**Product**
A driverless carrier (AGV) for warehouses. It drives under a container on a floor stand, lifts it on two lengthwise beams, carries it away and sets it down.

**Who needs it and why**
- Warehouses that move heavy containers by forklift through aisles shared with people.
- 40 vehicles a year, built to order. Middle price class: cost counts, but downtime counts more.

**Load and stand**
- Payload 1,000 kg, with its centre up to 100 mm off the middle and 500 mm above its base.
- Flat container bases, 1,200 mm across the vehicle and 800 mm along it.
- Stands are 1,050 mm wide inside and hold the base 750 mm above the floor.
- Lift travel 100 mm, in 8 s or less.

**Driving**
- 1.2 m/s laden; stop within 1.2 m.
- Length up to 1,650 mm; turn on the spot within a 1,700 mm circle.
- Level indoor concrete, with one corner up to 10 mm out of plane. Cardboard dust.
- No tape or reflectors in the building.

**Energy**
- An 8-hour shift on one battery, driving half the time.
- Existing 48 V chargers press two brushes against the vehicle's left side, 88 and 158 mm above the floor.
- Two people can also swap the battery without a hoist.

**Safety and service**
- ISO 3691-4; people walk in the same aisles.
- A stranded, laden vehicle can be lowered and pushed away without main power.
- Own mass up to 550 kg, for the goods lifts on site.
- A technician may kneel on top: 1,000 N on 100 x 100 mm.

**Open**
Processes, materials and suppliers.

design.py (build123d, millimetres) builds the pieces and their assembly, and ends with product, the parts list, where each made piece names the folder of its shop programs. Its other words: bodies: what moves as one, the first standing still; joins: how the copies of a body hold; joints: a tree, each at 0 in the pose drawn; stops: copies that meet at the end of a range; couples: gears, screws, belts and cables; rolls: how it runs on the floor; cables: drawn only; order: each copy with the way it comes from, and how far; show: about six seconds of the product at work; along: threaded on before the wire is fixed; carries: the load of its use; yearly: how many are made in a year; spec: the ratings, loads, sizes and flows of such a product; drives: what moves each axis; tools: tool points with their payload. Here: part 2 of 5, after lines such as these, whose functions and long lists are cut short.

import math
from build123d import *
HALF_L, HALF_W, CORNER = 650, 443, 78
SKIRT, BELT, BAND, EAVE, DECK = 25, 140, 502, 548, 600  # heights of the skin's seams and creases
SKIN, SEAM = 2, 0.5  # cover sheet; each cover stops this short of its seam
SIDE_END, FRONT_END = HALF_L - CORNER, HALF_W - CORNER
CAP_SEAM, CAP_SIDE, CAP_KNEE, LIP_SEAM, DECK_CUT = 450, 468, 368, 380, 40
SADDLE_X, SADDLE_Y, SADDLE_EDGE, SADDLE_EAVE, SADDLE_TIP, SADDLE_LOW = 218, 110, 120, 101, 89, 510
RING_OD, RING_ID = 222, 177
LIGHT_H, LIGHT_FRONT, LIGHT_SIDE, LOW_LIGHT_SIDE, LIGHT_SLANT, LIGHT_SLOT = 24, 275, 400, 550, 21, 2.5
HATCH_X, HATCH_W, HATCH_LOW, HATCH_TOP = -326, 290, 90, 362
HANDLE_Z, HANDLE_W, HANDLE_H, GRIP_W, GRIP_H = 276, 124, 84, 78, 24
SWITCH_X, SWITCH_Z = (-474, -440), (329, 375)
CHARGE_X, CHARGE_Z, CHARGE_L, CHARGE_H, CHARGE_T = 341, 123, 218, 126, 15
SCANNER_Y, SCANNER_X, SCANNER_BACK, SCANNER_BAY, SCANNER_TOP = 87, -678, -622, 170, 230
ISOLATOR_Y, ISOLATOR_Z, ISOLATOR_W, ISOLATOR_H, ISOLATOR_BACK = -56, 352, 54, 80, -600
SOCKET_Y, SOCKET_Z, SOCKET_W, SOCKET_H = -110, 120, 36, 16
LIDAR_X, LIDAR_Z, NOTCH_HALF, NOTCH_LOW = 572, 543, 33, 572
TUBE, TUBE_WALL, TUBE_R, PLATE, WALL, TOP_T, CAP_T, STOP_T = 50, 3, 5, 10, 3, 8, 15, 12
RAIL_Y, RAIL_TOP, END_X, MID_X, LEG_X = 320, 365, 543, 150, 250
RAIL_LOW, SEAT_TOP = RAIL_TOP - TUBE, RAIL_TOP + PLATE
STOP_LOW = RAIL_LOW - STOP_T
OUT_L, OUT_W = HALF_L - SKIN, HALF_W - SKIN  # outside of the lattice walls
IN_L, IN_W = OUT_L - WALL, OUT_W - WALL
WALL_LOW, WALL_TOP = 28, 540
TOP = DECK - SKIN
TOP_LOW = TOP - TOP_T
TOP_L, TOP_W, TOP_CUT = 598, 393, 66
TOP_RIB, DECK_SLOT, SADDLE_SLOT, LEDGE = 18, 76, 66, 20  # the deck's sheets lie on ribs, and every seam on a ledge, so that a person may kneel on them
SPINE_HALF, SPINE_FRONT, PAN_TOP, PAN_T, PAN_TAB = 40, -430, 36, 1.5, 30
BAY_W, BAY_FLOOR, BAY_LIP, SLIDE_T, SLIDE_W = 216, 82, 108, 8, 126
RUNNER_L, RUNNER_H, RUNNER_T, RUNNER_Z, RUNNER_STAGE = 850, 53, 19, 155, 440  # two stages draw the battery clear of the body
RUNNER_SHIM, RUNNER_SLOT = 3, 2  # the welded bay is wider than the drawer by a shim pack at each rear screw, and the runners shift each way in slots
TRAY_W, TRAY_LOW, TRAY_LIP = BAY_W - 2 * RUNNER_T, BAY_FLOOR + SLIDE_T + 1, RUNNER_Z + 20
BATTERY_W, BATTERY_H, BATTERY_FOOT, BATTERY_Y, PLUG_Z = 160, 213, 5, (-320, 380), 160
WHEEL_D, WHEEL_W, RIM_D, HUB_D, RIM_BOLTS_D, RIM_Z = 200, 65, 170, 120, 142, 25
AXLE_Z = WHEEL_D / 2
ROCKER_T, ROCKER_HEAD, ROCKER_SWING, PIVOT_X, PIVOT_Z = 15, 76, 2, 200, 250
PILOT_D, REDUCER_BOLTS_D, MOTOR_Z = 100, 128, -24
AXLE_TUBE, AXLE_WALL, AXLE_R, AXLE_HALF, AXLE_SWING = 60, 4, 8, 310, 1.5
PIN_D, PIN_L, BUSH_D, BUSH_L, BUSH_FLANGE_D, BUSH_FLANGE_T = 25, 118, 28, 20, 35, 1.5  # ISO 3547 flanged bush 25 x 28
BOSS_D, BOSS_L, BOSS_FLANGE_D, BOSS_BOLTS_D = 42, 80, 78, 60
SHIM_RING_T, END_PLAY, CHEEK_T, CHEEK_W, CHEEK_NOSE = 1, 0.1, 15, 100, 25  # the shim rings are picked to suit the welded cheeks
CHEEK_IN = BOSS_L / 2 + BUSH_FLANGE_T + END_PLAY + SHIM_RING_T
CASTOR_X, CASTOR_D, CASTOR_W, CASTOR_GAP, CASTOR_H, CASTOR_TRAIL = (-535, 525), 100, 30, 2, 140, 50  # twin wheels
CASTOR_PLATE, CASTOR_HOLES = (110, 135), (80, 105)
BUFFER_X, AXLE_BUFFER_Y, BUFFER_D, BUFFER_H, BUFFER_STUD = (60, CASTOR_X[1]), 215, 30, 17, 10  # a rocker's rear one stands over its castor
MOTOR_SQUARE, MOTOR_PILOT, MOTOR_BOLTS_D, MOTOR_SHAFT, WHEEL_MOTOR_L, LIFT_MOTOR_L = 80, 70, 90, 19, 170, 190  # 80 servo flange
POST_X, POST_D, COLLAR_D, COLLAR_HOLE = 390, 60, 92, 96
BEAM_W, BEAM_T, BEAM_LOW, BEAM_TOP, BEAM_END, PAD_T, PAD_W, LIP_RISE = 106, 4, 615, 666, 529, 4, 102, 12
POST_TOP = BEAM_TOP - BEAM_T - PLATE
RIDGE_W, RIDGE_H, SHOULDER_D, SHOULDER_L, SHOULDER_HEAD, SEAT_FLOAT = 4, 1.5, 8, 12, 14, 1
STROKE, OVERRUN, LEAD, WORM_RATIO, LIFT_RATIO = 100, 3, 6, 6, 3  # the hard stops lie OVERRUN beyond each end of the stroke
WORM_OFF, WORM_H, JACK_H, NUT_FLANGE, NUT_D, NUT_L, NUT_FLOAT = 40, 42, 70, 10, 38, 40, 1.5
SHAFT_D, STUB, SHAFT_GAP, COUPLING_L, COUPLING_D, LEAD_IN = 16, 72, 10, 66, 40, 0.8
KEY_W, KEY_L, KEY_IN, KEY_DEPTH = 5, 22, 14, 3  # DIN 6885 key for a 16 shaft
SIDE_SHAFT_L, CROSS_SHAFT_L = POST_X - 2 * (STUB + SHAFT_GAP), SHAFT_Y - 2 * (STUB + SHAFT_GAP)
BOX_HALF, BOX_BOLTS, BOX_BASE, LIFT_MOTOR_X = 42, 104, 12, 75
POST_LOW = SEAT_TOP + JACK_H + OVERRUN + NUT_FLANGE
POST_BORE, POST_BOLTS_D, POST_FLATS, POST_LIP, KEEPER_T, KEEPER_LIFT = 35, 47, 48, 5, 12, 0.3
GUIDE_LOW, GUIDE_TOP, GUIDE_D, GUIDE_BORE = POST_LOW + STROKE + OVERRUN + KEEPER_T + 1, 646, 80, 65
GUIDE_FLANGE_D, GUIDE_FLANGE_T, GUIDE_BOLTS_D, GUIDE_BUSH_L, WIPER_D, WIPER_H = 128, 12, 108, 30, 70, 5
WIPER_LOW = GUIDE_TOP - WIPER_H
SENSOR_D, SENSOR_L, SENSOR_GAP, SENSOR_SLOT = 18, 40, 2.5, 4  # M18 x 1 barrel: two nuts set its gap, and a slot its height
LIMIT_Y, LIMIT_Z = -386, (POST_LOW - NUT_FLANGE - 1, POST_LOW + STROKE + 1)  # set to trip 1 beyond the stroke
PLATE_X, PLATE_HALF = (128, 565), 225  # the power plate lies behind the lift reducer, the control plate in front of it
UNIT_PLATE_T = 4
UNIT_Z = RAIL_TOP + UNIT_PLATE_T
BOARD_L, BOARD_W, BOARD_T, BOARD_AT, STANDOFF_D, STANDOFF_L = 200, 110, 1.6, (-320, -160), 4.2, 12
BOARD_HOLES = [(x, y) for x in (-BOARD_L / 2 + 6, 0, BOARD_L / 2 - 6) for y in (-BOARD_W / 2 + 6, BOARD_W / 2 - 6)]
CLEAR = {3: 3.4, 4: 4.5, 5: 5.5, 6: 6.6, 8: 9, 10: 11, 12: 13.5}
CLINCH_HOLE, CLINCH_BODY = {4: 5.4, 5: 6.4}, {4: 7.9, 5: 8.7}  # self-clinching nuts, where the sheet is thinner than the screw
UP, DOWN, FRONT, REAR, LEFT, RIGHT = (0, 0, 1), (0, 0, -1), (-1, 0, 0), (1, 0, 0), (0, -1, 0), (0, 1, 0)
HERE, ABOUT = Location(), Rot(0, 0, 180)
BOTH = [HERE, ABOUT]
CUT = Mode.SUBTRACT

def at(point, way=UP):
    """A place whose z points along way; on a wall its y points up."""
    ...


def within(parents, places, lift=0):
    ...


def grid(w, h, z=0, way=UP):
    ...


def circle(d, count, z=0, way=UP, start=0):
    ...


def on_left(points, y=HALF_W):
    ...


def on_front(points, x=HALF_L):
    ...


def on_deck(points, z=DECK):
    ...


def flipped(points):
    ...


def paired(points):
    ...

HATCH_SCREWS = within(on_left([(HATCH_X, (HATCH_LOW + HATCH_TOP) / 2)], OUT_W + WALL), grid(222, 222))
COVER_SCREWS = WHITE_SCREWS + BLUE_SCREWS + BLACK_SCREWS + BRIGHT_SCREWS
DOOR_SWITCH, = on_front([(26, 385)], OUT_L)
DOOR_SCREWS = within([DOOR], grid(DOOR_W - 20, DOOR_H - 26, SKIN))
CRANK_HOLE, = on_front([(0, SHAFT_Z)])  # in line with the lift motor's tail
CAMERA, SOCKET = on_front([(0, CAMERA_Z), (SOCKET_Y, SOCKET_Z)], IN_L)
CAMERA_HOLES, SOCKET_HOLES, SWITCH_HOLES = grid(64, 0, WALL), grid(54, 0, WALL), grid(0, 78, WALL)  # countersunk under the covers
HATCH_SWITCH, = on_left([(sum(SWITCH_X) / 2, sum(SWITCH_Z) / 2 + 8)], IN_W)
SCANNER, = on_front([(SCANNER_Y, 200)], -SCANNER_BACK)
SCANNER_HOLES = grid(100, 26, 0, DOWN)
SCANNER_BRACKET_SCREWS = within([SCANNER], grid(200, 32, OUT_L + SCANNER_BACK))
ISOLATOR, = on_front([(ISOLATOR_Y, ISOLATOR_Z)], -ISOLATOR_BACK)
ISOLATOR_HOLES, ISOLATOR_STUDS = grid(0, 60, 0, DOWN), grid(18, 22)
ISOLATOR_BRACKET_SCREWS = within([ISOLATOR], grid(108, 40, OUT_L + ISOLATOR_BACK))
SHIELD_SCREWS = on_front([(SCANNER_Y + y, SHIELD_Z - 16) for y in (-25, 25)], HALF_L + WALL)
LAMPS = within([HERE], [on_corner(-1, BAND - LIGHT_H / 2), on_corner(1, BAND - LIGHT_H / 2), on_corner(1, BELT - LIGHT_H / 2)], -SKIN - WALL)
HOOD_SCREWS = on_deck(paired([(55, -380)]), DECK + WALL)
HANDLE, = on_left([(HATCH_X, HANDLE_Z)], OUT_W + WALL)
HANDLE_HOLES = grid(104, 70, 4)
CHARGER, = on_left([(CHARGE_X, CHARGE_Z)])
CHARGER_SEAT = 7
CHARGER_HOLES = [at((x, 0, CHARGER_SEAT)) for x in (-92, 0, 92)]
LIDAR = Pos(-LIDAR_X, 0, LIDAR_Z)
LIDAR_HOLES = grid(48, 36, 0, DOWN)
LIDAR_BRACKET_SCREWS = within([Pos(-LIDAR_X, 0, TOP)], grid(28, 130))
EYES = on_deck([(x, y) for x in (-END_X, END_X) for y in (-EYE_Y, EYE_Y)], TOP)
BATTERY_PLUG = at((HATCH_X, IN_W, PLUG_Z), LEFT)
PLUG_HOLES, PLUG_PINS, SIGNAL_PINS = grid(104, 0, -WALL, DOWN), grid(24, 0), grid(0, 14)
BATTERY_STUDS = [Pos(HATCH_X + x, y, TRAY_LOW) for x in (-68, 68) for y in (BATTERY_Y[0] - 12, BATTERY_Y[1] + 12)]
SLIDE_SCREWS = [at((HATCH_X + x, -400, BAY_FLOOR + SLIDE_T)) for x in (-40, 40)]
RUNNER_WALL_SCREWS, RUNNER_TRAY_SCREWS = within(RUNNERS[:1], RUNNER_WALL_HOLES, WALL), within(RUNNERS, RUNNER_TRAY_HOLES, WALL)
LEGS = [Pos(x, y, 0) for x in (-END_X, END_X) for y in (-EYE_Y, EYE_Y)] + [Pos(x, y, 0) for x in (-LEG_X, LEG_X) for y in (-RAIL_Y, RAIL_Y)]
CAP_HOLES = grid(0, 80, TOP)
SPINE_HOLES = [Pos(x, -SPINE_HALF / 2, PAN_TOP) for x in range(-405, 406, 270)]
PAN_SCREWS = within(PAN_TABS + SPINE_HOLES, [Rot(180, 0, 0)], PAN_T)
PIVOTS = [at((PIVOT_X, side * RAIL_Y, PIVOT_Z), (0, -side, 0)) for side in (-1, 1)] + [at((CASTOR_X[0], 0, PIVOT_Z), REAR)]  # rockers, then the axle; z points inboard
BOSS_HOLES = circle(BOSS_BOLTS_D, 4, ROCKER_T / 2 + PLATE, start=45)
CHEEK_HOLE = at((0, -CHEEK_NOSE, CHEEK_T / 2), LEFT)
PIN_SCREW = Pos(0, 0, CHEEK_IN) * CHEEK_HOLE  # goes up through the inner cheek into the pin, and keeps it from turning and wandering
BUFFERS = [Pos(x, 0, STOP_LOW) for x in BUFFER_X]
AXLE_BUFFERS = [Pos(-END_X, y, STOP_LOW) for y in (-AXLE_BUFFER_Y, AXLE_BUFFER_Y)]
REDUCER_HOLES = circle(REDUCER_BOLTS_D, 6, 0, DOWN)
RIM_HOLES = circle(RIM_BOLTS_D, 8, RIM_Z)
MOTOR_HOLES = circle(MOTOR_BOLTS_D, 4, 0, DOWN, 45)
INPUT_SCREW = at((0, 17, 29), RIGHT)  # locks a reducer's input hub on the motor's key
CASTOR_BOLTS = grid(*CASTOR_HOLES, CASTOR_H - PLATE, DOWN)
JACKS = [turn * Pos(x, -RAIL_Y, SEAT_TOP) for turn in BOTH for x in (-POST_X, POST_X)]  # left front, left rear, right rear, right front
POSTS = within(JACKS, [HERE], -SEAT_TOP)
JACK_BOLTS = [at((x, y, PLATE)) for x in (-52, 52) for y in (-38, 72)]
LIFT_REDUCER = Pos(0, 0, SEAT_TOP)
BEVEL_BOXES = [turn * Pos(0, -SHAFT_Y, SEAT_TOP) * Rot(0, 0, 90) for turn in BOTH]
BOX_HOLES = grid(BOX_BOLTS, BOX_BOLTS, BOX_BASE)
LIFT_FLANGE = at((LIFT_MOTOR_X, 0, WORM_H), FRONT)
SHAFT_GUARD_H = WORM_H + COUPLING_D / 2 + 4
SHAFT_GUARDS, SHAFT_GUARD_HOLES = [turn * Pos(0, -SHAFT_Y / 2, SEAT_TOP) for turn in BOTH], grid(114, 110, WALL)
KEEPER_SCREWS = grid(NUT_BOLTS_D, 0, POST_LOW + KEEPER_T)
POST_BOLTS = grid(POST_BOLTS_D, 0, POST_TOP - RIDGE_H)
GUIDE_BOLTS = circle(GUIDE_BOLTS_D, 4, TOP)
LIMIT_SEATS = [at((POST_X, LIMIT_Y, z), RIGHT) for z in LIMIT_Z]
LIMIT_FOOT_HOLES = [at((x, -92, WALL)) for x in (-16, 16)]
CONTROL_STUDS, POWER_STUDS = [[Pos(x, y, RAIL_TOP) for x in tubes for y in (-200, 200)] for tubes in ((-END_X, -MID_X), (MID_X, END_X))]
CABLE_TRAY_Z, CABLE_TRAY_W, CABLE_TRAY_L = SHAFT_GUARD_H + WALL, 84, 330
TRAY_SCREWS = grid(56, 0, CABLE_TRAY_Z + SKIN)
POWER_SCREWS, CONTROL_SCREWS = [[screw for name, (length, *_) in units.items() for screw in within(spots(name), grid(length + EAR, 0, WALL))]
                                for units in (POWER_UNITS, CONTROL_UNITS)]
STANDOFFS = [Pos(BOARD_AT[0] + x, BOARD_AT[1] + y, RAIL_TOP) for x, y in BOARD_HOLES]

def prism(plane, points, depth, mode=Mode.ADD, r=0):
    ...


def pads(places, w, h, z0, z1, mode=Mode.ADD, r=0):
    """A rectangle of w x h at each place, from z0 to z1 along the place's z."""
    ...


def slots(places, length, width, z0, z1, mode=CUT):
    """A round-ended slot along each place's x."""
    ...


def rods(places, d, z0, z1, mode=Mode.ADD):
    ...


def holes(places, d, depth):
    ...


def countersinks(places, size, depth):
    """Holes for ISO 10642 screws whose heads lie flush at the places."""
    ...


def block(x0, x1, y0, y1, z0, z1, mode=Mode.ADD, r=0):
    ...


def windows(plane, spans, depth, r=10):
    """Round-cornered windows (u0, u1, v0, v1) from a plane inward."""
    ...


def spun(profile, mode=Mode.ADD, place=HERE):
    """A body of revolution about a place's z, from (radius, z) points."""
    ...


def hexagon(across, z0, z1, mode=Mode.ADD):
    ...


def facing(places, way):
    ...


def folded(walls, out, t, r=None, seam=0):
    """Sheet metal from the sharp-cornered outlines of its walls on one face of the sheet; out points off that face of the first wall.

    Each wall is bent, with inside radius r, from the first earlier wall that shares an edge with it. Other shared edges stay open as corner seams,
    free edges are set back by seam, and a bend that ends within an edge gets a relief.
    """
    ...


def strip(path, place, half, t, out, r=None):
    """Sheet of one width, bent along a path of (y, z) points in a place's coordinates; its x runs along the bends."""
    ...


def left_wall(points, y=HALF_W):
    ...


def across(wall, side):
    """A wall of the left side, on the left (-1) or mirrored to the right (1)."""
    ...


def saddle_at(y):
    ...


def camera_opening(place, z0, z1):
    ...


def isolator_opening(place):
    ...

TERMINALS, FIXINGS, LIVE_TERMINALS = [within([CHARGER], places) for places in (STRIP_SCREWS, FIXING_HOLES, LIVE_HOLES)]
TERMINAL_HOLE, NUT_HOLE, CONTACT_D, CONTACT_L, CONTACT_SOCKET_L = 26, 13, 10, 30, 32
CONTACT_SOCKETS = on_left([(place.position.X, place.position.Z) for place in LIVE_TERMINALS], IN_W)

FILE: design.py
# ---------------------------------------------------------------- beams


def make_beam():
    y, foot = BEAM_W / 2, BEAM_END - (BEAM_TOP - BEAM_LOW)  # the ends are undercut at 45 degrees
    flank = left_wall([(-BEAM_END, BEAM_TOP), (BEAM_END, BEAM_TOP), (foot, BEAM_LOW), (-foot, BEAM_LOW)], y)
    with BuildPart() as beam:
        folded([flank[:2] + across(flank, 1)[1::-1], flank, across(flank, 1)], UP, BEAM_T)
        for end in (-1, 1):
            block(end * (BEAM_END - BEAM_T), end * BEAM_END, -y, y, BEAM_TOP - BEAM_T, BEAM_TOP, CUT)
        rods(within([Pos(x, 0, RIDGE_H + PLATE) for x in (-POST_X, POST_X)], POST_BOLTS), SHOULDER_HEAD + 4, 0, BEAM_T, CUT)  # room for the heads, under the pad
    return beam.part


LIP_L = math.sqrt(2) * (BEAM_TOP + LIP_RISE - BEAM_LOW - 3)
LIP = at((BEAM_END + LIP_RISE, 0, BEAM_TOP + LIP_RISE), (1, 0, -1))


def make_beam_lip():
    with BuildPart() as lip:
        with BuildSketch() as outline:
            Rectangle(BEAM_W, LIP_L, align=(Align.CENTER, Align.MAX))
            fillet(outline.vertices().group_by(Axis.Y)[-1], 8)
        extrude(amount=BEAM_T)
    return lip.part


def make_beam_seat():
    with BuildPart() as seat:
        pads([HERE], 100, 76, POST_TOP, POST_TOP + PLATE, r=5)
        rods(POST_BOLTS, SHOULDER_D + 2 * SEAT_FLOAT, RIDGE_H, RIDGE_H + PLATE, CUT)
    return seat.part


def make_pad():
    with BuildPart() as pad:
        pads([HERE], 2 * BEAM_END - 1, PAD_W, BEAM_TOP, BEAM_TOP + PAD_T, r=5)
    return pad.part


# ---------------------------------------------------------------- frame


def tube(plane, length, size=TUBE, wall=TUBE_WALL, r=TUBE_R):
    with BuildSketch(plane, mode=Mode.PRIVATE) as section:
        RectangleRounded(size, size, r)
        RectangleRounded(size - 2 * wall, size - 2 * wall, r - wall, mode=CUT)
    extrude(section.sketch, length)


def make_rail():
    with BuildPart() as rail:
        tube(Plane(at((-IN_L, 0, RAIL_TOP - TUBE / 2), REAR)), 2 * IN_L)
    return rail.part


def make_cross_tube():
    with BuildPart() as cross:
        tube(Plane(at((0, TUBE / 2 - RAIL_Y, RAIL_TOP - TUBE / 2), RIGHT)), 2 * RAIL_Y - TUBE)
    return cross.part


def make_upper_leg():
    with BuildPart() as leg:
        tube(Plane.XY.offset(RAIL_TOP), TOP_LOW - CAP_T - RAIL_TOP)
    return leg.part


def make_lower_leg():
    with BuildPart() as leg:
        tube(Plane.XY.offset(CASTOR_H + PLATE), PIVOT_Z - AXLE_TUBE / 2 - CASTOR_H - PLATE)
    return leg.part


def make_leg_cap():
    with BuildPart() as cap:
        pads([HERE], 62, 104, TOP_LOW - CAP_T, TOP_LOW, r=5)
        holes(CAP_HOLES, 6, TOP_T + CAP_T)
        holes([Pos(0, 0, TOP_LOW)], 12, CAP_T)
    return cap.part


def make_castor_seat():
    with BuildPart() as seat:
        pads([HERE], *CASTOR_PLATE, CASTOR_H, CASTOR_H + PLATE, r=8)
        holes(CASTOR_BOLTS, 10, 2 * PLATE)
        rods([Pos(0, 0, CASTOR_H)], 28, 0, PLATE, CUT)  # vent
    return seat.part


STOP_ARM, STOP_EAR, STOP_REACH = TUBE / 2 - TUBE_R, round(CHEEK_IN + CHEEK_T + 9), CHEEK_W / 2 + 10


def make_stop_plate():
    """Welded under a rail, it carries a rocker's two cheeks and two buffers."""
    x0, x1 = PIVOT_X - STOP_REACH, PIVOT_X + STOP_REACH
    half = [(BUFFER_X[0] - STOP_ARM, STOP_ARM), (x0, STOP_ARM), (x0, STOP_EAR), (x1, STOP_EAR), (x1, STOP_ARM), (BUFFER_X[1] + STOP_ARM, STOP_ARM)]
    with BuildPart() as plate:
        prism(Plane.XY.offset(STOP_LOW), half + [(x, -y) for x, y in half[::-1]], STOP_T, r=8)
        rods(BUFFERS, 8, 0, STOP_T, CUT)
    return plate.part


def make_axle_plate():
    """Welded under the front cross tube, which it stiffens, it carries the swing axle's cheeks and buffers."""
    x0, x1, end = -END_X - STOP_ARM, -END_X + STOP_ARM, AXLE_BUFFER_Y + STOP_ARM
    half = [(CASTOR_X[0] - STOP_EAR, STOP_REACH), (x0, STOP_REACH), (x0, end), (x1, end), (x1, STOP_REACH), (CASTOR_X[0] + STOP_EAR, STOP_REACH)]
    with BuildPart() as plate:
        prism(Plane.XY.offset(STOP_LOW), half + [(x, -y) for x, y in half[::-1]], STOP_T, r=8)
        rods(AXLE_BUFFERS, 8, 0, STOP_T, CUT)
    return plate.part


def make_cheek():
    """The rockers' four cheeks are reamed on one line in the welded frame, and so set both drive wheels straight."""
    top = STOP_LOW - PIVOT_Z
    half = [(CHEEK_W / 2, top), (CHEEK_W / 2, top - 15), (CHEEK_NOSE - 3, -CHEEK_NOSE)]
    with BuildPart() as cheek:
        with BuildSketch() as outline:
            Polygon(*(half + flipped(half)[::-1])[::-1], align=None)
            fillet(outline.vertices().filter_by(lambda v: v.Y < top - 1), 12)
        extrude(amount=CHEEK_T)
        rods([HERE], PIN_D, 0, CHEEK_T, CUT)
        holes([CHEEK_HOLE], 6, CHEEK_NOSE)
    return cheek.part


def make_jack_seat():
    out = RAIL_Y - IN_W
    half = [(68, 88), (68, -54), (28, -70), (28, out)]
    with BuildPart() as seat:
        prism(Plane.XY, half + flipped(half)[::-1], -PLATE, r=4)
        holes(JACK_BOLTS, 10, 2 * PLATE)
        holes(LIMIT_FOOT_HOLES, 6, WALL + PLATE)
    return seat.part


def make_bridge():
    quarter = [(66, RAIL_Y + 30), (18, RAIL_Y + 70), (18, IN_W)]
    half = quarter + flipped(quarter)[::-1]
    with BuildPart() as bridge:
        prism(Plane.XY.offset(RAIL_TOP), half + [(-x, -y) for x, y in half], PLATE, r=4)
        windows(Plane.XY.offset(SEAT_TOP), [(-36, 36, 75, 205), (-36, 36, -75, -205)], PLATE)
        holes(within([LIFT_REDUCER, *BEVEL_BOXES], BOX_HOLES), 8, BOX_BASE + PLATE)
        holes(within(SHAFT_GUARDS, SHAFT_GUARD_HOLES), 5, WALL + PLATE)
    return bridge.part


LEFT_WALL = Plane(at((0, -OUT_W, 0), LEFT))
SIDE_WALL_END = SIDE_END - 2
# The fan's window; the way to a rocker's cheeks for the reamer
SIDE_WINDOWS = [(20, 170, 70, 410), (210, 335, 320, 415), (440, 555, 185, 410), (PIVOT_X - 16, 305, 205, 275)]
# The way to a post's keeper steps down under the corner light, so that the wall backs the light to its tip
KEEPER_WAY_X, KEEPER_WAY_Z = (POST_X - 100, LIGHT_SIDE - LIGHT_SLANT, POST_X + 80), (445, BAND - LIGHT_H, 520)


def side_wall(screws, spans):
    (x0, x1, x2), (z0, z1, z2) = KEEPER_WAY_X, KEEPER_WAY_Z
    keeper_way = [(x0, z0), (x2, z0), (x2, z1), (x1, z1), (x1, z2), (x0, z2)]
    block(-SIDE_WALL_END, SIDE_WALL_END, -OUT_W, -IN_W, WALL_LOW, WALL_TOP)
    windows(LEFT_WALL, spans, WALL)
    for outline in (keeper_way, flipped(keeper_way)):
        prism(LEFT_WALL, outline, -WALL, CUT, 10)
    windows(LEFT_WALL, [(-AXLE_Z - 12, AXLE_Z + 12, 0, WHEEL_D + 15)], WALL)  # the wheel comes off through this arch
    holes(facing(screws, LEFT), 3, SKIN + WALL)


def switch_outline(gap):
    """The hatch switch's face, stepped round the hatch's screw."""
    (x0, x1), (z0, z1) = SWITCH_X, SWITCH_Z
    x, z = HATCH_SWITCH.position.X, HATCH_SWITCH.position.Z
    points = [(x0 - gap, z0 - gap), (x1 - 9 + gap, z0 - gap), (x1 - 9 + gap, z0 + 22 - gap), (x1 + gap, z0 + 22 - gap), (x1 + gap, z1 + gap), (x0 - gap, z1 + gap)]
    return [(u - x, v - z) for u, v in points]


def make_left_wall():
    inner, outer, band = TRAY_W / 2 + RUNNER_SHIM, BAY_W / 2 + RUNNER_SHIM, RUNNER_H / 2 + 2
    with BuildPart() as wall:
        side_wall(COVER_SCREWS, SIDE_WINDOWS + [(-135, -20, 70, 410), (-555, -455, 185, 305), (-270, -100, 450, 505), (-250, -175, 380, 435)])
        windows(LEFT_WALL, [(HATCH_X - inner, HATCH_X + inner, BAY_FLOOR, 328), (HATCH_X - outer, HATCH_X + outer, RUNNER_Z - band, RUNNER_Z + band)], WALL, 1.5)
        prism(HATCH_SWITCH, switch_outline(0.5), WALL, CUT, 1.5)
        countersinks(within([HATCH_SWITCH], SWITCH_HOLES) + within(CONTACT_SOCKETS, SOCKET_HOLES), 3, WALL)
        holes(HATCH_SCREWS, CLINCH_HOLE[5], 2 * WALL)
        holes(within([CHARGER], CHARGER_HOLES), CLINCH_HOLE[5], CHARGER_SEAT + SKIN + WALL)
        holes(TERMINALS, TERMINAL_HOLE, CHARGE_T + SKIN + WALL)
    return wall.part


def make_right_wall():
    with BuildPart() as wall:
        side_wall(within([ABOUT], COVER_SCREWS), SIDE_WINDOWS + [(-a, -b, c, d) for a, b, c, d in SIDE_WINDOWS] + [(-470, -210, 70, 170)])
        countersinks(within([ABOUT * BATTERY_PLUG], PLUG_HOLES), 4, WALL)
    return wall.part


def make_end_wall():
    y = FRONT_END - SKIN * math.tan(math.radians(22.5))
    reach = OUT_W - y - 1  # the wings end at the side walls
    wing = [(-OUT_L, -y, WALL_LOW), (-OUT_L, -y, WALL_TOP), (reach - OUT_L, -y - reach, WALL_TOP), (reach - OUT_L, -y - reach, WALL_LOW)]
    plane = Plane(at((-OUT_L, 0, 0), FRONT))  # its x runs toward -y
    with BuildPart() as wall:
        folded([wing[:2] + across(wing, 1)[1::-1], wing, across(wing, 1)], FRONT, WALL)
        windows(plane, [(-290, -45, 255, 465), (130, 290, 215, 465), (75, 160, 215, 272), (-290, -225, 130, 235)], WALL)
        windows(plane, [(-SCANNER_Y - SCANNER_BAY / 2 + WALL, -SCANNER_Y + SCANNER_BAY / 2 - WALL, BELT, SCANNER_TOP)], WALL, 1.5)
        camera_opening(CAMERA, 0, WALL)
        isolator_opening(*on_front([(ISOLATOR_Y, ISOLATOR_Z)]))
        pads([SOCKET], SOCKET_W + 1, SOCKET_H + 1, 0, WALL, CUT, 1.5)
        pads(LAMPS, 60, 16, 0, WALL, CUT, 3)
        holes(on_front(paired([(RAIL_Y, RAIL_TOP - TUBE / 2)])), 10, SKIN + WALL)  # vents of the rails
        holes([p for p in COVER_SCREWS if p.position.X < -SIDE_END and p.position.Z < EAVE], 3, SKIN + WALL)
        countersinks(within([CAMERA], CAMERA_HOLES) + within([SOCKET], SOCKET_HOLES), 3, WALL)
        holes(SHIELD_SCREWS, CLINCH_HOLE[4], 2 * WALL + SKIN)
        holes([CRANK_HOLE], 20, SKIN + WALL)
        holes(on_front([(0, PIVOT_Z)], OUT_L), PIN_D + 3, WALL)  # way to the axle's cheeks for the reamer
        holes([DOOR_SWITCH], SENSOR_D, WALL)
        holes(DOOR_SCREWS, 4, 2 * SKIN + WALL)
        countersinks(SCANNER_BRACKET_SCREWS + ISOLATOR_BRACKET_SCREWS, 4, WALL)
    return wall.part


def make_battery_bay():
    low, half = BAY_FLOOR - WALL, (BAY_W + RUNNER_SHIM) / 2
    with BuildPart() as bay:
        strip([(-half, BAY_LIP), (-half, low), (half, low), (half, BAY_LIP)], Pos(HATCH_X + RUNNER_SHIM / 2, 0, 0) * Rot(0, 0, 90), IN_W, WALL, REAR)
        windows(Plane.XY.offset(BAY_FLOOR), [(HATCH_X - 80, HATCH_X + 80, side * 60, side * 365) for side in (-1, 1)], WALL)
        holes(SLIDE_SCREWS, CLINCH_HOLE[5], SLIDE_T + WALL)
    return bay.part


def make_bay_wall():
    """Hangs from the rails and carries a runner. Its ends are low, to let the battery's cables out."""
    end, sill, rail = IN_W - 13, RUNNER_Z + 45, RAIL_Y + TUBE / 2
    half, face = [(end, BAY_LIP - 15), (end, sill), (rail, sill), (rail, RAIL_LOW)], at((WALL / 2, 0, 0), REAR)
    with BuildPart() as wall:
        prism(face, half + flipped(half)[::-1], -WALL, r=4)
        windows(Plane(face), [(-270, -100, sill, 290), (-75, 75, sill, 290), (100, 270, sill, 290)], WALL)  # the axle's pin goes in through the middle one
        slots([at((WALL / 2, place.position.Y, RUNNER_Z), REAR) for place in RUNNER_WALL_SCREWS], CLEAR[5] + 2 * RUNNER_SLOT, CLEAR[5], -WALL, 0)
    return wall.part


def make_spine():
    """The keel to which both floor pans are screwed. It is narrow, so that a wheel motor can be drawn off its reducer, and stops short of the swing axle."""
    top = BAY_FLOOR - WALL
    with BuildPart() as spine:
        strip([(-SPINE_HALF, top), (-SPINE_HALF, PAN_TOP), (SPINE_HALF, PAN_TOP), (SPINE_HALF, top)], Pos((SPINE_FRONT + IN_L) / 2, 0, 0), (IN_L - SPINE_FRONT) / 2, WALL, LEFT)
        rods(within(BOTH, SPINE_HOLES), 4, 0, WALL, CUT)
    return spine.part


def make_pan_tab():
    with BuildPart() as tab:
        pads([HERE], PAN_TAB, PAN_TAB, 0, WALL, r=2)
        rods([HERE], 4, 0, WALL, CUT)
    return tab.part


def make_floor_pan():
    """Closes half of the underside, but for the wheel and the circles that the castors sweep."""
    end, side, castor_x, castor_y = IN_L - 2, 2 - IN_W, CASTOR_X[1] - 120, 120 - AXLE_HALF
    half = [(end, -1), (end, castor_y), (castor_x, castor_y), (castor_x, side), (WHEEL_D / 2, side), (WHEEL_D / 2, 30 - RAIL_Y)]
    with BuildPart() as pan:
        prism(Plane.XY.offset(PAN_TOP), half + flipped(half)[::-1], -PAN_T, r=8)
        holes(PAN_SCREWS, 5.5, PAN_T)
    return pan.part

def make_top_plate():
    quarter = [(TOP_L, 37), (TOP_L, TOP_W - TOP_CUT), (TOP_L - TOP_CUT, TOP_W)]
    half = [(LIDAR_X - 37, 37), *quarter]
    half = [(x, -y) for x, y in half[::-1]] + half
    row = lambda count, width: [(middle - width / 2, middle + width / 2) for k in range(count) for middle in [(k - (count - 1) / 2) * (width + TOP_RIB)]]
    near, far, last = 160, 355, row(4, SADDLE_SLOT)[-1][0]
    spans = [(SADDLE_X + LEDGE, CAP_SEAM - LEDGE, *span) for span in row(5, DECK_SLOT)] + [(*span, near, far) for span in row(2, SADDLE_SLOT)]
    wedge = [(last, near), (saddle_at(near) - LEDGE, near), (saddle_at(far) - LEDGE, far), (last, far)]
    spans += [(130, SADDLE_X - LEDGE, -55, 55), (495, 575, 95, 215), (495, 575, -95, -215)]  # the plate is whole between each guide and its two legs
    with BuildPart() as plate:
        prism(Plane.XY.offset(TOP_LOW), half + [(-x, -y) for x, y in half], TOP_T, r=4)
        windows(Plane.XY.offset(TOP), spans + [tuple(-v for v in span) for span in spans], TOP_T)
        for turn in BOTH:
            for points in (wedge, flipped(wedge)[::-1]):
                prism(turn * Pos(0, 0, TOP_LOW), points, TOP_T, CUT, 8)
        holes([Pos(0, 0, TOP)], 100, TOP_T)
        holes(circle((RING_OD + RING_ID) / 2, 18, TOP), 16, TOP_T)  # light for the ring
        holes(within(POSTS, [HERE], TOP), COLLAR_D + 0.3, TOP_T)
        holes(EYES, CLEAR[12], TOP_T)
        holes(facing(COVER_SCREWS, UP), 3, SKIN + TOP_T)
        holes(within(BOTH, HOOD_SCREWS), 4, WALL + SKIN + TOP_T)
        countersinks(within(LEGS, CAP_HOLES) + within(POSTS, GUIDE_BOLTS), 6, TOP_T)
        countersinks(within(BOTH, LIDAR_BRACKET_SCREWS), 5, TOP_T)
    return plate.part


def hat(place, half, span, depth, flange, out):
    """A hat bracket: its back lies behind the place, its flanges stand depth in front; span is inside its walls."""
    near, far = span / 2, span / 2 + flange
    strip([(-far, depth), (-near, depth), (-near, 0), (near, 0), (near, depth), (far, depth)], place, half, WALL, out)


def make_scanner_bracket():
    with BuildPart() as bracket:
        hat(SCANNER * Rot(0, 0, 90), 26, SCANNER_BAY - 2 * WALL, IN_L + SCANNER_BACK, 28, FRONT)
        holes([SCANNER], 24, WALL)
        holes(within([SCANNER], SCANNER_HOLES, WALL), CLEAR[5], WALL)
        holes(SCANNER_BRACKET_SCREWS, CLINCH_HOLE[4], 2 * WALL)
    return bracket.part


def make_isolator_bracket():
    with BuildPart() as bracket:
        hat(ISOLATOR * Rot(0, 0, 90), 36, ISOLATOR_W + 16, IN_L + ISOLATOR_BACK, 28, FRONT)
        pads([ISOLATOR], 38, 42, -WALL, 0, CUT, 4)
        holes(within([ISOLATOR], ISOLATOR_HOLES, WALL), CLEAR[5], WALL)
        holes(ISOLATOR_BRACKET_SCREWS, CLINCH_HOLE[4], 2 * WALL)
    return bracket.part


def make_lidar_bracket():
    with BuildPart() as bracket:
        hat(LIDAR, 31, 90, TOP_LOW - LIDAR_Z, 32, UP)
        holes(within([LIDAR], LIDAR_HOLES, WALL), CLEAR[3], WALL)
        holes(LIDAR_BRACKET_SCREWS, CLINCH_HOLE[5], TOP_T + WALL)
    return bracket.part


def make_shaft_guard():
    """Covers a cross shaft and carries the cables over it."""
    with BuildPart() as guard:
        hat(Pos(0, 0, SHAFT_GUARD_H) * Rot(0, 180, 90), 72, 80, SHAFT_GUARD_H, 26, DOWN)
        holes(SHAFT_GUARD_HOLES, CLEAR[5], WALL)
        holes(TRAY_SCREWS, CLINCH_HOLE[5], SKIN + WALL)
    return guard.part


def make_cable_tray():
    """Lies on a shaft guard, and carries the cables from plate to plate."""
    y, z = CABLE_TRAY_W / 2, CABLE_TRAY_Z
    with BuildPart() as tray:
        strip([(-y, z + 18), (-y, z), (y, z), (y, z + 18)], HERE, CABLE_TRAY_L / 2, SKIN, LEFT)
        pads([Pos(x, side * 24, z) for x in (-140, -70, 70, 140) for side in (-1, 1)], 12, 5, 0, SKIN, CUT, 2)  # for the ties
        holes(TRAY_SCREWS, CLEAR[5], SKIN)
    return tray.part


def make_limit_bracket():
    with BuildPart() as bracket:
        strip([(LIMIT_Y, LIMIT_Z[1] + 19), (LIMIT_Y, SEAT_TOP), (LIMIT_Y - 40, SEAT_TOP)], Pos(POST_X, 0, 0), 26, WALL, RIGHT)
        slots(within(LIMIT_SEATS, [Rot(0, 0, 90)]), SENSOR_D + 0.5 + 2 * SENSOR_SLOT, SENSOR_D + 0.5, -WALL, 0)
        holes(within([JACKS[1]], LIMIT_FOOT_HOLES), CLEAR[6], WALL)
    return bracket.part


def make_battery_slide():
    """The sill under the hatch."""
    with BuildPart() as slide:
        block(HATCH_X - SLIDE_W / 2 + SEAM, HATCH_X + SLIDE_W / 2 - SEAM, -HALF_W, -380, BAY_FLOOR, BAY_FLOOR + SLIDE_T, r=2)
        countersinks(SLIDE_SCREWS, 5, SLIDE_T)
    return slide.part


def make_battery_tray():
    x0, x1, end, lip = HATCH_X - TRAY_W / 2, HATCH_X + TRAY_W / 2, BATTERY_Y[1] + 24, TRAY_LIP
    floor = [(x0, -OUT_W, TRAY_LOW), (x1, -OUT_W, TRAY_LOW), (x1, end, TRAY_LOW), (x0, end, TRAY_LOW)]
    face = left_wall([(x0, TRAY_LOW), (x1, TRAY_LOW), (x1, lip), (x1 - 10, 324), (x0 + 10, 324), (x0, lip)], OUT_W)
    flanks = [[(x, -OUT_W, TRAY_LOW), (x, end, TRAY_LOW), (x, end, lip), (x, -OUT_W, lip)] for x in (x0, x1)]
    with BuildPart() as tray:
        folded([floor, face, *flanks], DOWN, WALL)
        pads([HANDLE], GRIP_W + 9, GRIP_H + 19, -2 * WALL, 0, CUT, 3)
        holes(within([HANDLE], HANDLE_HOLES), CLINCH_HOLE[5], 4 + 2 * WALL)
        holes(RUNNER_TRAY_SCREWS, CLEAR[5], WALL)
        rods(BATTERY_STUDS, 6, 0, WALL, CUT)
        pads([Pos(HATCH_X, sum(BATTERY_Y) / 2 + y, TRAY_LOW) for y in (-225, 0, 225)], 100, 185, 0, WALL, CUT, 10)
    return tray.part


def make_tray_gusset():
    """Carries the pull on the handle into the tray's floor."""
    low, reach = TRAY_LOW + WALL, BATTERY_Y[0] - 30
    with BuildPart() as gusset:
        prism(Plane.YZ.offset(-WALL / 2), [(-IN_W, low + 5), (5 - IN_W, low), (reach, low), (reach, low + 10), (10 - IN_W, 300), (-IN_W, 300)], WALL)
    return gusset.part


def unit_plate(end, studs, unit_screws):
    block(end * PLATE_X[0], end * PLATE_X[1], -PLATE_HALF, PLATE_HALF, RAIL_TOP, UNIT_Z, r=8)
    rods(studs, 8, 0, UNIT_PLATE_T, CUT)
    holes(unit_screws, 4, WALL + UNIT_PLATE_T)


def make_power_plate():
    with BuildPart() as plate:
        unit_plate(1, POWER_STUDS, POWER_SCREWS)
        pads([Pos(LIFT_MOTOR_X + LIFT_MOTOR_L / 2, 0, RAIL_TOP)], LIFT_MOTOR_L + 20, MOTOR_SQUARE + 8, 0, UNIT_PLATE_T, CUT, 8)  # it goes in past the lift motor
    return plate.part


def make_control_plate():
    with BuildPart() as plate:
        unit_plate(-1, CONTROL_STUDS, CONTROL_SCREWS)
        rods(STANDOFFS, STANDOFF_D, 0, UNIT_PLATE_T, CUT)
    return plate.part


def make_io_board():
    with BuildPart() as board:
        pads([HERE], BOARD_L, BOARD_W, 0, BOARD_T)
        holes(on_deck(BOARD_HOLES, BOARD_T), 3.2, BOARD_T)
    return board.part


# ---------------------------------------------------------------- running gear and lift


def tube_profile(outside, inside, z0, z1, c=0.5):
    """Section of a ring with all four edges chamfered."""
    a, b = inside / 2, outside / 2
    return [(a + c, z0), (b - c, z0), (b, z0 + c), (b, z1 - c), (b - c, z1), (a + c, z1), (a, z1 - c), (a, z0 + c)]


ROCKER_FACE = at((0, -ROCKER_T / 2, AXLE_Z), LEFT)
PIVOT_FACE = at((PIVOT_X, -ROCKER_T / 2, PIVOT_Z), LEFT)


def land(x, swing):
    """The flat of the rocker that lies on the buffer at x when it has swung so far."""
    ends = [Vector(x + reach - PIVOT_X, 0, STOP_LOW - BUFFER_H - PIVOT_Z).rotate(Axis.Y, -swing) for reach in (25, -25)]
    return [(PIVOT_X + end.X, PIVOT_Z + end.Z) for end in ends]


def make_rocker():
    seat, crown, tail = CASTOR_H + PLATE, PIVOT_Z + BOSS_FLANGE_D / 2 + 2, CASTOR_X[1] + CASTOR_PLATE[0] / 2 - 5
    arm = [(30, 50), (PIVOT_X, PIVOT_Z - 70), (2 * CASTOR_X[1] - tail - 20, seat), (tail, seat), *land(BUFFER_X[1], -ROCKER_SWING),
           (PIVOT_X + 40, crown), (PIVOT_X - 40, crown), *land(BUFFER_X[0], ROCKER_SWING), (-10, 150)]
    with BuildPart() as rocker:
        with BuildSketch(Plane.XZ.offset(-ROCKER_T / 2)) as outline:
            Polygon(*arm, align=None)
            with Locations((0, AXLE_Z)):
                Circle(ROCKER_HEAD)
            fillet(outline.vertices().filter_by(lambda v: v.X > ROCKER_T), 6)
        extrude(amount=ROCKER_T)
        holes([ROCKER_FACE], PILOT_D, ROCKER_T)
        holes(within([ROCKER_FACE], circle(REDUCER_BOLTS_D, 6)), CLEAR[8], ROCKER_T)
        holes([PIVOT_FACE], BOSS_D, ROCKER_T)
        holes(within([PIVOT_FACE], BOSS_HOLES, -ROCKER_T / 2 - PLATE), 8, ROCKER_T)
        holes(on_left([(80, 225), (325, 225), (415, 220), (505, 215)], ROCKER_T / 2), 50, ROCKER_T)  # to save weight
    return rocker.part


def shaft_profile(d, z0, z1, c=1):
    return [(0, z0), (d / 2 - c, z0), (d / 2, z0 + c), (d / 2, z1 - c), (d / 2 - c, z1), (0, z1)]


BOSS_FIT = BOSS_D - 0.03
AXLE_BOSS = tube_profile(BOSS_D - 0.3, BUSH_D, -BOSS_L / 2, BOSS_L / 2, 1)
BOSS_FLANGE = [(BOSS_FIT / 2, ROCKER_T / 2), (BOSS_FLANGE_D / 2, ROCKER_T / 2)]
BOSS_BARREL = tube_profile(BOSS_FIT, BUSH_D, -BOSS_L / 2, BOSS_L / 2, 1)
ROCKER_BOSS = BOSS_BARREL[:3] + BOSS_FLANGE + [(r, z + PLATE) for r, z in BOSS_FLANGE[::-1]] + BOSS_BARREL[3:]


def make_rocker_boss():  # its bore takes two ISO 3547 flanged bushes 25 x 28
    with BuildPart() as boss:
        spun(ROCKER_BOSS)
        holes(BOSS_HOLES, CLEAR[8], PLATE)
    return boss.part


AXLE_L = 2 * AXLE_HALF + TUBE + 16


def make_swing_axle():
    """Carries both front castors on a lengthwise pin, and shares their load evenly over 16 of twist in the floor."""
    with BuildPart() as axle:
        tube(Plane(at((CASTOR_X[0], -AXLE_L / 2, PIVOT_Z), RIGHT)), AXLE_L, AXLE_TUBE, AXLE_WALL, AXLE_R)
        rods(PIVOTS[2:], BOSS_D, -AXLE_TUBE / 2, AXLE_TUBE / 2, CUT)
    return axle.part


def make_axle_boss():  # its bore takes two ISO 3547 flanged bushes 25 x 28
    with BuildPart() as boss:
        spun(AXLE_BOSS)
    return boss.part


PIN_FIT = PIN_D - 0.04


def make_pivot_pin():
    with BuildPart() as pin:
        spun(shaft_profile(PIN_FIT, -PIN_L / 2, PIN_L / 2))
        holes([PIN_SCREW], 7, 2 * CHEEK_NOSE)
    return pin.part


RIM_SINK, RIM_SINK_D, RIM_TOP = 10, 158, RIM_Z + WHEEL_W
RIM = tube_profile(RIM_D, HUB_D, RIM_Z, RIM_TOP, 1)[:5] + [(RIM_SINK_D / 2 + 0.5, RIM_TOP), (RIM_SINK_D / 2, RIM_TOP - 0.5), (RIM_SINK_D / 2, RIM_TOP - RIM_SINK),
                                                           (HUB_D / 2, RIM_TOP - RIM_SINK), (HUB_D / 2, RIM_Z + 1)]


def make_rim():
    with BuildPart() as rim:
        spun(RIM)
        holes(within([HERE], RIM_HOLES, WHEEL_W), CLEAR[8], WHEEL_W)
    return rim.part


def key_slots(places, z0, z1, mode):
    slots(places, KEY_L, KEY_W, z0, z1, mode)


KEY_LOW = SHAFT_D / 2 - KEY_DEPTH


def link_shaft(length):
    with BuildPart() as shaft:
        spun(shaft_profile(SHAFT_D, -length / 2, length / 2, LEAD_IN), place=at((0, 0, 0), REAR))
        key_slots(grid(length - 2 * KEY_IN, 0), KEY_LOW, SHAFT_D, CUT)
    return shaft.part


def make_side_shaft():
    return link_shaft(SIDE_SHAFT_L)


def make_cross_shaft():
    return link_shaft(CROSS_SHAFT_L)


POST_FIT, POST_THREAD = POST_D - 0.12, 13  # its chrome takes up 0.03
NUT_ROOM, POST_SLOT_TOP = NUT_D / 2 + NUT_FLOAT, KEEPER_T + 0.5
POST = [(NUT_ROOM + 0.5, POST_LOW), (POST_FIT / 2 - 0.5, POST_LOW), (POST_FIT / 2, POST_LOW + 1), (POST_FIT / 2, POST_TOP - 3), (POST_FIT / 2 - 1.5, POST_TOP),
        (POST_BORE / 2, POST_TOP), (POST_BORE / 2, POST_LOW + NUT_L + 1), (NUT_ROOM, POST_LOW + NUT_L + 1), (NUT_ROOM, POST_LOW + 0.5)]


def make_post():
    with BuildPart() as post:
        spun(POST)
        for side in (-1, 1):
            block(side * POST_FLATS / 2, side * POST_D, -POST_D, POST_D, POST_LOW + POST_LIP, POST_LOW + POST_SLOT_TOP, CUT)
            block(side * RIDGE_W / 2, side * POST_D, -POST_D, POST_D, POST_TOP - RIDGE_H, POST_TOP, CUT)
        holes(POST_BOLTS, 6, POST_THREAD)
        holes(POST_BOLTS, 5, POST_THREAD + 3)
    return post.part


KEEPER_JAW, KEEPER_ROOM, KEEPER_TIP, KEEPER_BACK, KEEPER_HALF = POST_FLATS / 2 + NUT_FLOAT, POST_D / 2 + NUT_FLOAT, -22, 46, 54


def keeper_fork():
    half = [(KEEPER_JAW, KEEPER_ROOM), (KEEPER_JAW, KEEPER_TIP), (KEEPER_HALF, KEEPER_TIP), (KEEPER_HALF, 18), (KEEPER_ROOM + 5, KEEPER_BACK)]
    with BuildPart() as fork:
        prism(Plane.XY.offset(POST_LOW), half + flipped(half)[::-1], KEEPER_T, r=4)
        countersinks(KEEPER_SCREWS, 8, KEEPER_T)
    return fork.part


def make_post_keeper():
    with BuildPart() as keeper:
        add(keeper_fork())
        block(-KEEPER_ROOM, KEEPER_ROOM, KEEPER_TIP, KEEPER_BACK, POST_LOW, POST_LOW + POST_LIP + KEEPER_LIFT, CUT)  # room for the post's foot
    return keeper.part


COLLAR_TOP = DECK + 3
GUIDE = [(GUIDE_BORE / 2 + 0.5, GUIDE_LOW), (GUIDE_D / 2 - 0.5, GUIDE_LOW), (GUIDE_D / 2, GUIDE_LOW + 0.5), (GUIDE_D / 2, TOP_LOW - GUIDE_FLANGE_T),
         (GUIDE_FLANGE_D / 2, TOP_LOW - GUIDE_FLANGE_T), (GUIDE_FLANGE_D / 2, TOP_LOW), (COLLAR_D / 2, TOP_LOW), (COLLAR_D / 2, COLLAR_TOP - 1),
         (COLLAR_D / 2 - 1, COLLAR_TOP), (GUIDE_D / 2, COLLAR_TOP), (GUIDE_D / 2, GUIDE_TOP - 1), (GUIDE_D / 2 - 1, GUIDE_TOP),
         (WIPER_D / 2 + 0.5, GUIDE_TOP), (WIPER_D / 2, GUIDE_TOP - 0.5), (WIPER_D / 2, WIPER_LOW),
         (GUIDE_BORE / 2 + 0.5, WIPER_LOW), (GUIDE_BORE / 2, WIPER_LOW - 0.5), (GUIDE_BORE / 2, GUIDE_LOW + 0.5)]


def make_guide():  # its bore takes two ISO 3547 bushes 60 x 65, and its mouth a metal-cased wiper 60 x 70
    with BuildPart() as guide:
        spun(GUIDE)
        holes(GUIDE_BOLTS, 6, TOP_T + GUIDE_FLANGE_T)
    return guide.part


# ---------------------------------------------------------------- bought drive units


def motor_flange(place):
    """The seat of an 80 servo motor: pilot 70, four M6 on 90."""
    rods([place], MOTOR_PILOT + 0.05, 0, 4, CUT)
    holes(within([place], MOTOR_HOLES), 6, 14)
    rods([place * INPUT_SCREW], 6, 0, 60, CUT)  # way in for the hex key


def motor_plugs(length):
    """Power with brake, encoder, and on a wheel motor the safety encoder."""
    return [at((0, MOTOR_SQUARE / 2 + 14, z - length), RIGHT) for z in ((110, 65, 20) if length == WHEEL_MOTOR_L else (110, 65))]


def servo_motor(length):
    with BuildPart() as motor:
        pads([HERE], MOTOR_SQUARE, MOTOR_SQUARE, -length, 0, r=7)
        pads(grid(MOTOR_SQUARE, MOTOR_SQUARE), 30, 30, -length, -PLATE, CUT, 6)
        for z in (40, 85):  # joints of the encoder cap and the brake
            with BuildSketch(Plane.XY.offset(z - length)):
                Rectangle(MOTOR_SQUARE + 2, MOTOR_SQUARE + 2)
                Rectangle(MOTOR_SQUARE - 2, MOTOR_SQUARE - 2, mode=CUT)
            extrude(amount=1, mode=CUT)
        spun(shaft_profile(MOTOR_PILOT, -1, 3, 0.5))
        pads(motor_plugs(length), 26, 22, -15, 0, r=3)
        holes(within([HERE], MOTOR_HOLES, PLATE), CLEAR[6], PLATE)
        rods([HERE], 44.2, 89.9 - length, -14.9, CUT)
        rods([HERE], MOTOR_SHAFT + 0.1, 10 - length, 3, CUT)
    return motor.part


def servo_rotor(length):
    with BuildPart() as rotor:
        spun(shaft_profile(MOTOR_SHAFT, 11 - length, 35))
        rods([HERE], 44, 90 - length, -15)
        block(-3, 3, 6, 12, 8, 33)  # key 6 x 6
    return rotor.part


def make_lift_motor():
    with BuildPart() as motor:
        add(servo_motor(LIFT_MOTOR_L))
        rods([HERE], 14, -LIFT_MOTOR_L, 10 - LIFT_MOTOR_L, CUT)
    return motor.part


def make_lift_rotor():
    """With the brake released, a long 8 mm key in its tail winds the beams down."""
    with BuildPart() as rotor:
        add(servo_rotor(LIFT_MOTOR_L))
        hexagon(8, 11 - LIFT_MOTOR_L, 23 - LIFT_MOTOR_L, CUT)
    return rotor.part


def input_sleeve(length):
    with BuildPart() as sleeve:
        rods([HERE], 35.9, 5, length)
        rods([HERE], MOTOR_SHAFT + 0.02, 5, 36, CUT)
        block(-3.02, 3.02, 0, 12.3, 5, 36, CUT)
        rods([INPUT_SCREW], 5, -6, 2, CUT)
    return sleeve.part


SPINDLE_TOP = 70


def make_hub_reducer():
    with BuildPart() as housing:
        pilot = PILOT_D / 2 - 0.025
        spun([(18, MOTOR_Z), (pilot - 1, MOTOR_Z), (pilot, MOTOR_Z + 1), (pilot, 0), (73, 0), (73, 12), (45, 12), (45, SPINDLE_TOP), (18, SPINDLE_TOP)])
        motor_flange(Pos(0, 0, MOTOR_Z))
        holes(REDUCER_HOLES, 8, 12)
    return housing.part


def make_wheel_hub():
    r, top = HUB_D / 2 - 0.025, RIM_Z + WHEEL_W
    with BuildPart() as hub:
        spun([(45.05, 12.2), (80, 12.2), (80, RIM_Z), (r, RIM_Z), (r, top - 1), (r - 1, top), (r - 8, top), (r - 9, top + 2), (0, top + 2), (0, SPINDLE_TOP + 0.2), (45.05, SPINDLE_TOP + 0.2)])
        holes(RIM_HOLES, 8, RIM_Z)
        holes(circle(56, 10, top + 2), 5, 3)
    return hub.part


def make_tyre():
    with BuildPart() as tyre:
        rods([HERE], WHEEL_D, RIM_Z, RIM_Z + WHEEL_W)
        fillet(tyre.edges().filter_by(GeomType.CIRCLE), 5)
        rods([HERE], RIM_D + 0.1, RIM_Z, RIM_Z + WHEEL_W, CUT)
    return tyre.part


FORK_TOP = CASTOR_H - PLATE - 12
CASTOR_AXLE = at((CASTOR_TRAIL, 0, CASTOR_D / 2), RIGHT)


def make_castor_plate():
    with BuildPart() as plate:
        pads([HERE], *CASTOR_PLATE, CASTOR_H - PLATE, CASTOR_H, r=8)
        rods([HERE], 84, FORK_TOP + 0.1, CASTOR_H)
        rods([HERE], 24, FORK_TOP - 6.1, CASTOR_H)
        rods([HERE], 36, FORK_TOP - 9, FORK_TOP - 6.1)
        holes(CASTOR_BOLTS, CLEAR[10], PLATE)
    return plate.part


def make_castor_fork():
    y, z = CASTOR_W + CASTOR_GAP / 2 + 0.2, CASTOR_D / 2
    with BuildPart() as fork:
        rods([HERE], 96, FORK_TOP - 6, FORK_TOP)
        for offset in (y, -y - 6):
            prism(Plane.XZ.offset(offset), [(-30, FORK_TOP - 1), (32, FORK_TOP - 1), (CASTOR_TRAIL + 22, z - 16), (CASTOR_TRAIL - 12, z - 16)], 6, r=4)
        rods([CASTOR_AXLE], 15, -y - 6, y + 6)
        rods([CASTOR_AXLE], 22, 0.2 - CASTOR_GAP / 2, CASTOR_GAP / 2 - 0.2)  # spacer between the wheels
        rods([HERE], 24.1, FORK_TOP - 6, FORK_TOP, CUT)
    return fork.part


def make_castor_wheel():
    with BuildPart() as wheel:
        rods([CASTOR_AXLE], CASTOR_D, -CASTOR_W / 2, CASTOR_W / 2)
        fillet(wheel.edges().filter_by(GeomType.CIRCLE), 5)
        rods([CASTOR_AXLE], 15.1, -CASTOR_W / 2, CASTOR_W / 2, CUT)
    return wheel.part


def make_buffer():
    with BuildPart() as buffer:
        rods([HERE], BUFFER_D, -BUFFER_H, 0)
        rods([HERE], 8, 0, BUFFER_STUD)
    return buffer.part


PRESS = 0.08  # bushes and wiper cases are this much larger than their seats


def make_pivot_bush():
    inside, outside = (PIN_D + 0.02) / 2, (BUSH_D + PRESS) / 2
    with BuildPart() as bush:
        spun([(inside, -BUSH_L), (outside - 0.5, -BUSH_L), (outside, 1 - BUSH_L), (outside, 0), (BUSH_FLANGE_D / 2, 0), (BUSH_FLANGE_D / 2, BUSH_FLANGE_T),
              (inside + 0.5, BUSH_FLANGE_T), (inside, BUSH_FLANGE_T - 0.5)])
    return bush.part


def make_shim_ring():  # DIN 988
    with BuildPart() as ring:
        rods([HERE], BUSH_FLANGE_D, -SHIM_RING_T, 0)
        rods([HERE], PIN_D + 0.1, -SHIM_RING_T, 0, CUT)
    return ring.part


ALONG_X, ALONG_Y = at((0, 0, WORM_H), REAR), at((0, 0, WORM_H), RIGHT)


def keyed_shaft(turn, start=-STUB):
    """The shaft of a jack or gearbox: 16, with a 5 x 5 key on each end that stands out."""
    spun(shaft_profile(SHAFT_D, start, STUB, LEAD_IN), place=turn * ALONG_X)
    key_slots([turn * Pos(end - math.copysign(KEY_IN, end), 0, WORM_H) for end in (start, STUB) if abs(end) == STUB], KEY_LOW, KEY_LOW + KEY_W, Mode.ADD)


GEAR_ROOM = 31  # the gears inside are drawn as their pitch cones


def bevel_gear(place, radius, reach):
    with Locations(place * Pos(0, 0, 0.6 * reach)):
        Cone(0.6 * radius - 0.2, radius - 0.2, 0.4 * reach, align=(Align.CENTER, Align.CENTER, Align.MIN))
    rods([place], 1.2 * radius, reach, GEAR_ROOM - 0.1)


def through_shaft(ratio):
    with BuildPart() as shaft:
        keyed_shaft(Rot(0, 0, 90))
        bevel_gear(ALONG_Y, GEAR_ROOM - 3, (GEAR_ROOM - 3) / ratio)
    return shaft.part


def make_bevel_input():
    with BuildPart() as shaft:
        keyed_shaft(HERE, GEAR_ROOM - 3)
        bevel_gear(ALONG_X, GEAR_ROOM - 3, GEAR_ROOM - 3)
    return shaft.part


def make_lift_reducer_input():
    with BuildPart() as pinion:
        add(input_sleeve(LIFT_MOTOR_X - GEAR_ROOM + 0.2))
        bevel_gear(at((0, 0, LIFT_MOTOR_X), DOWN), (GEAR_ROOM - 3) / LIFT_RATIO, GEAR_ROOM - 3)
    return pinion.part


def gearbox_case():
    pads([HERE], BOX_BOLTS + 20, BOX_BOLTS + 20, 0, BOX_BASE, r=8)
    pads([HERE], 2 * BOX_HALF, 2 * BOX_HALF, 0, WORM_H + BOX_HALF, r=6)
    rods([HERE], 64, 0, WORM_H + BOX_HALF + 3)
    holes(BOX_HOLES, CLEAR[8], BOX_BASE)
    pads([Pos(0, 0, WORM_H)], 2 * GEAR_ROOM, 2 * GEAR_ROOM, -GEAR_ROOM, GEAR_ROOM, CUT)
    rods([ALONG_Y], SHAFT_D + 0.1, -STUB, STUB, CUT)


def make_bevel_box():
    with BuildPart() as box:
        gearbox_case()
        rods([ALONG_Y], 70, BOX_HALF, BOX_HALF + 1.5)  # the cover on the crown gear's side tells the hand
        rods([ALONG_Y], SHAFT_D + 0.1, 0, STUB, CUT)
        rods([ALONG_X], SHAFT_D + 0.1, 0, STUB, CUT)
    return box.part


def other_hand(piece):
    """The two bevel boxes face each other on one shaft, so the right one is the other hand of the left: both side shafts then lift."""
    with BuildPart() as mirrored:
        add(mirror(piece, Plane.XZ, mode=Mode.PRIVATE))
    return mirrored.part


def make_lift_reducer():
    with BuildPart() as box:
        gearbox_case()
        pads([LIFT_FLANGE], MOTOR_SQUARE, MOTOR_SQUARE, 0, LIFT_MOTOR_X - BOX_HALF + 6, r=7)
        rods([ALONG_X], 36, 0, LIFT_MOTOR_X, CUT)
        motor_flange(LIFT_FLANGE)
    return box.part


WORM_D, WORM_L = 24, 50  # worm and wheel are drawn at their pitch diameters
WORM_WHEEL_D = 2 * WORM_OFF - WORM_D - 0.2


def make_jack_worm():
    with BuildPart() as worm:
        keyed_shaft(HERE)
        rods([ALONG_X], WORM_D, -WORM_L / 2, WORM_L / 2)
    return worm.part
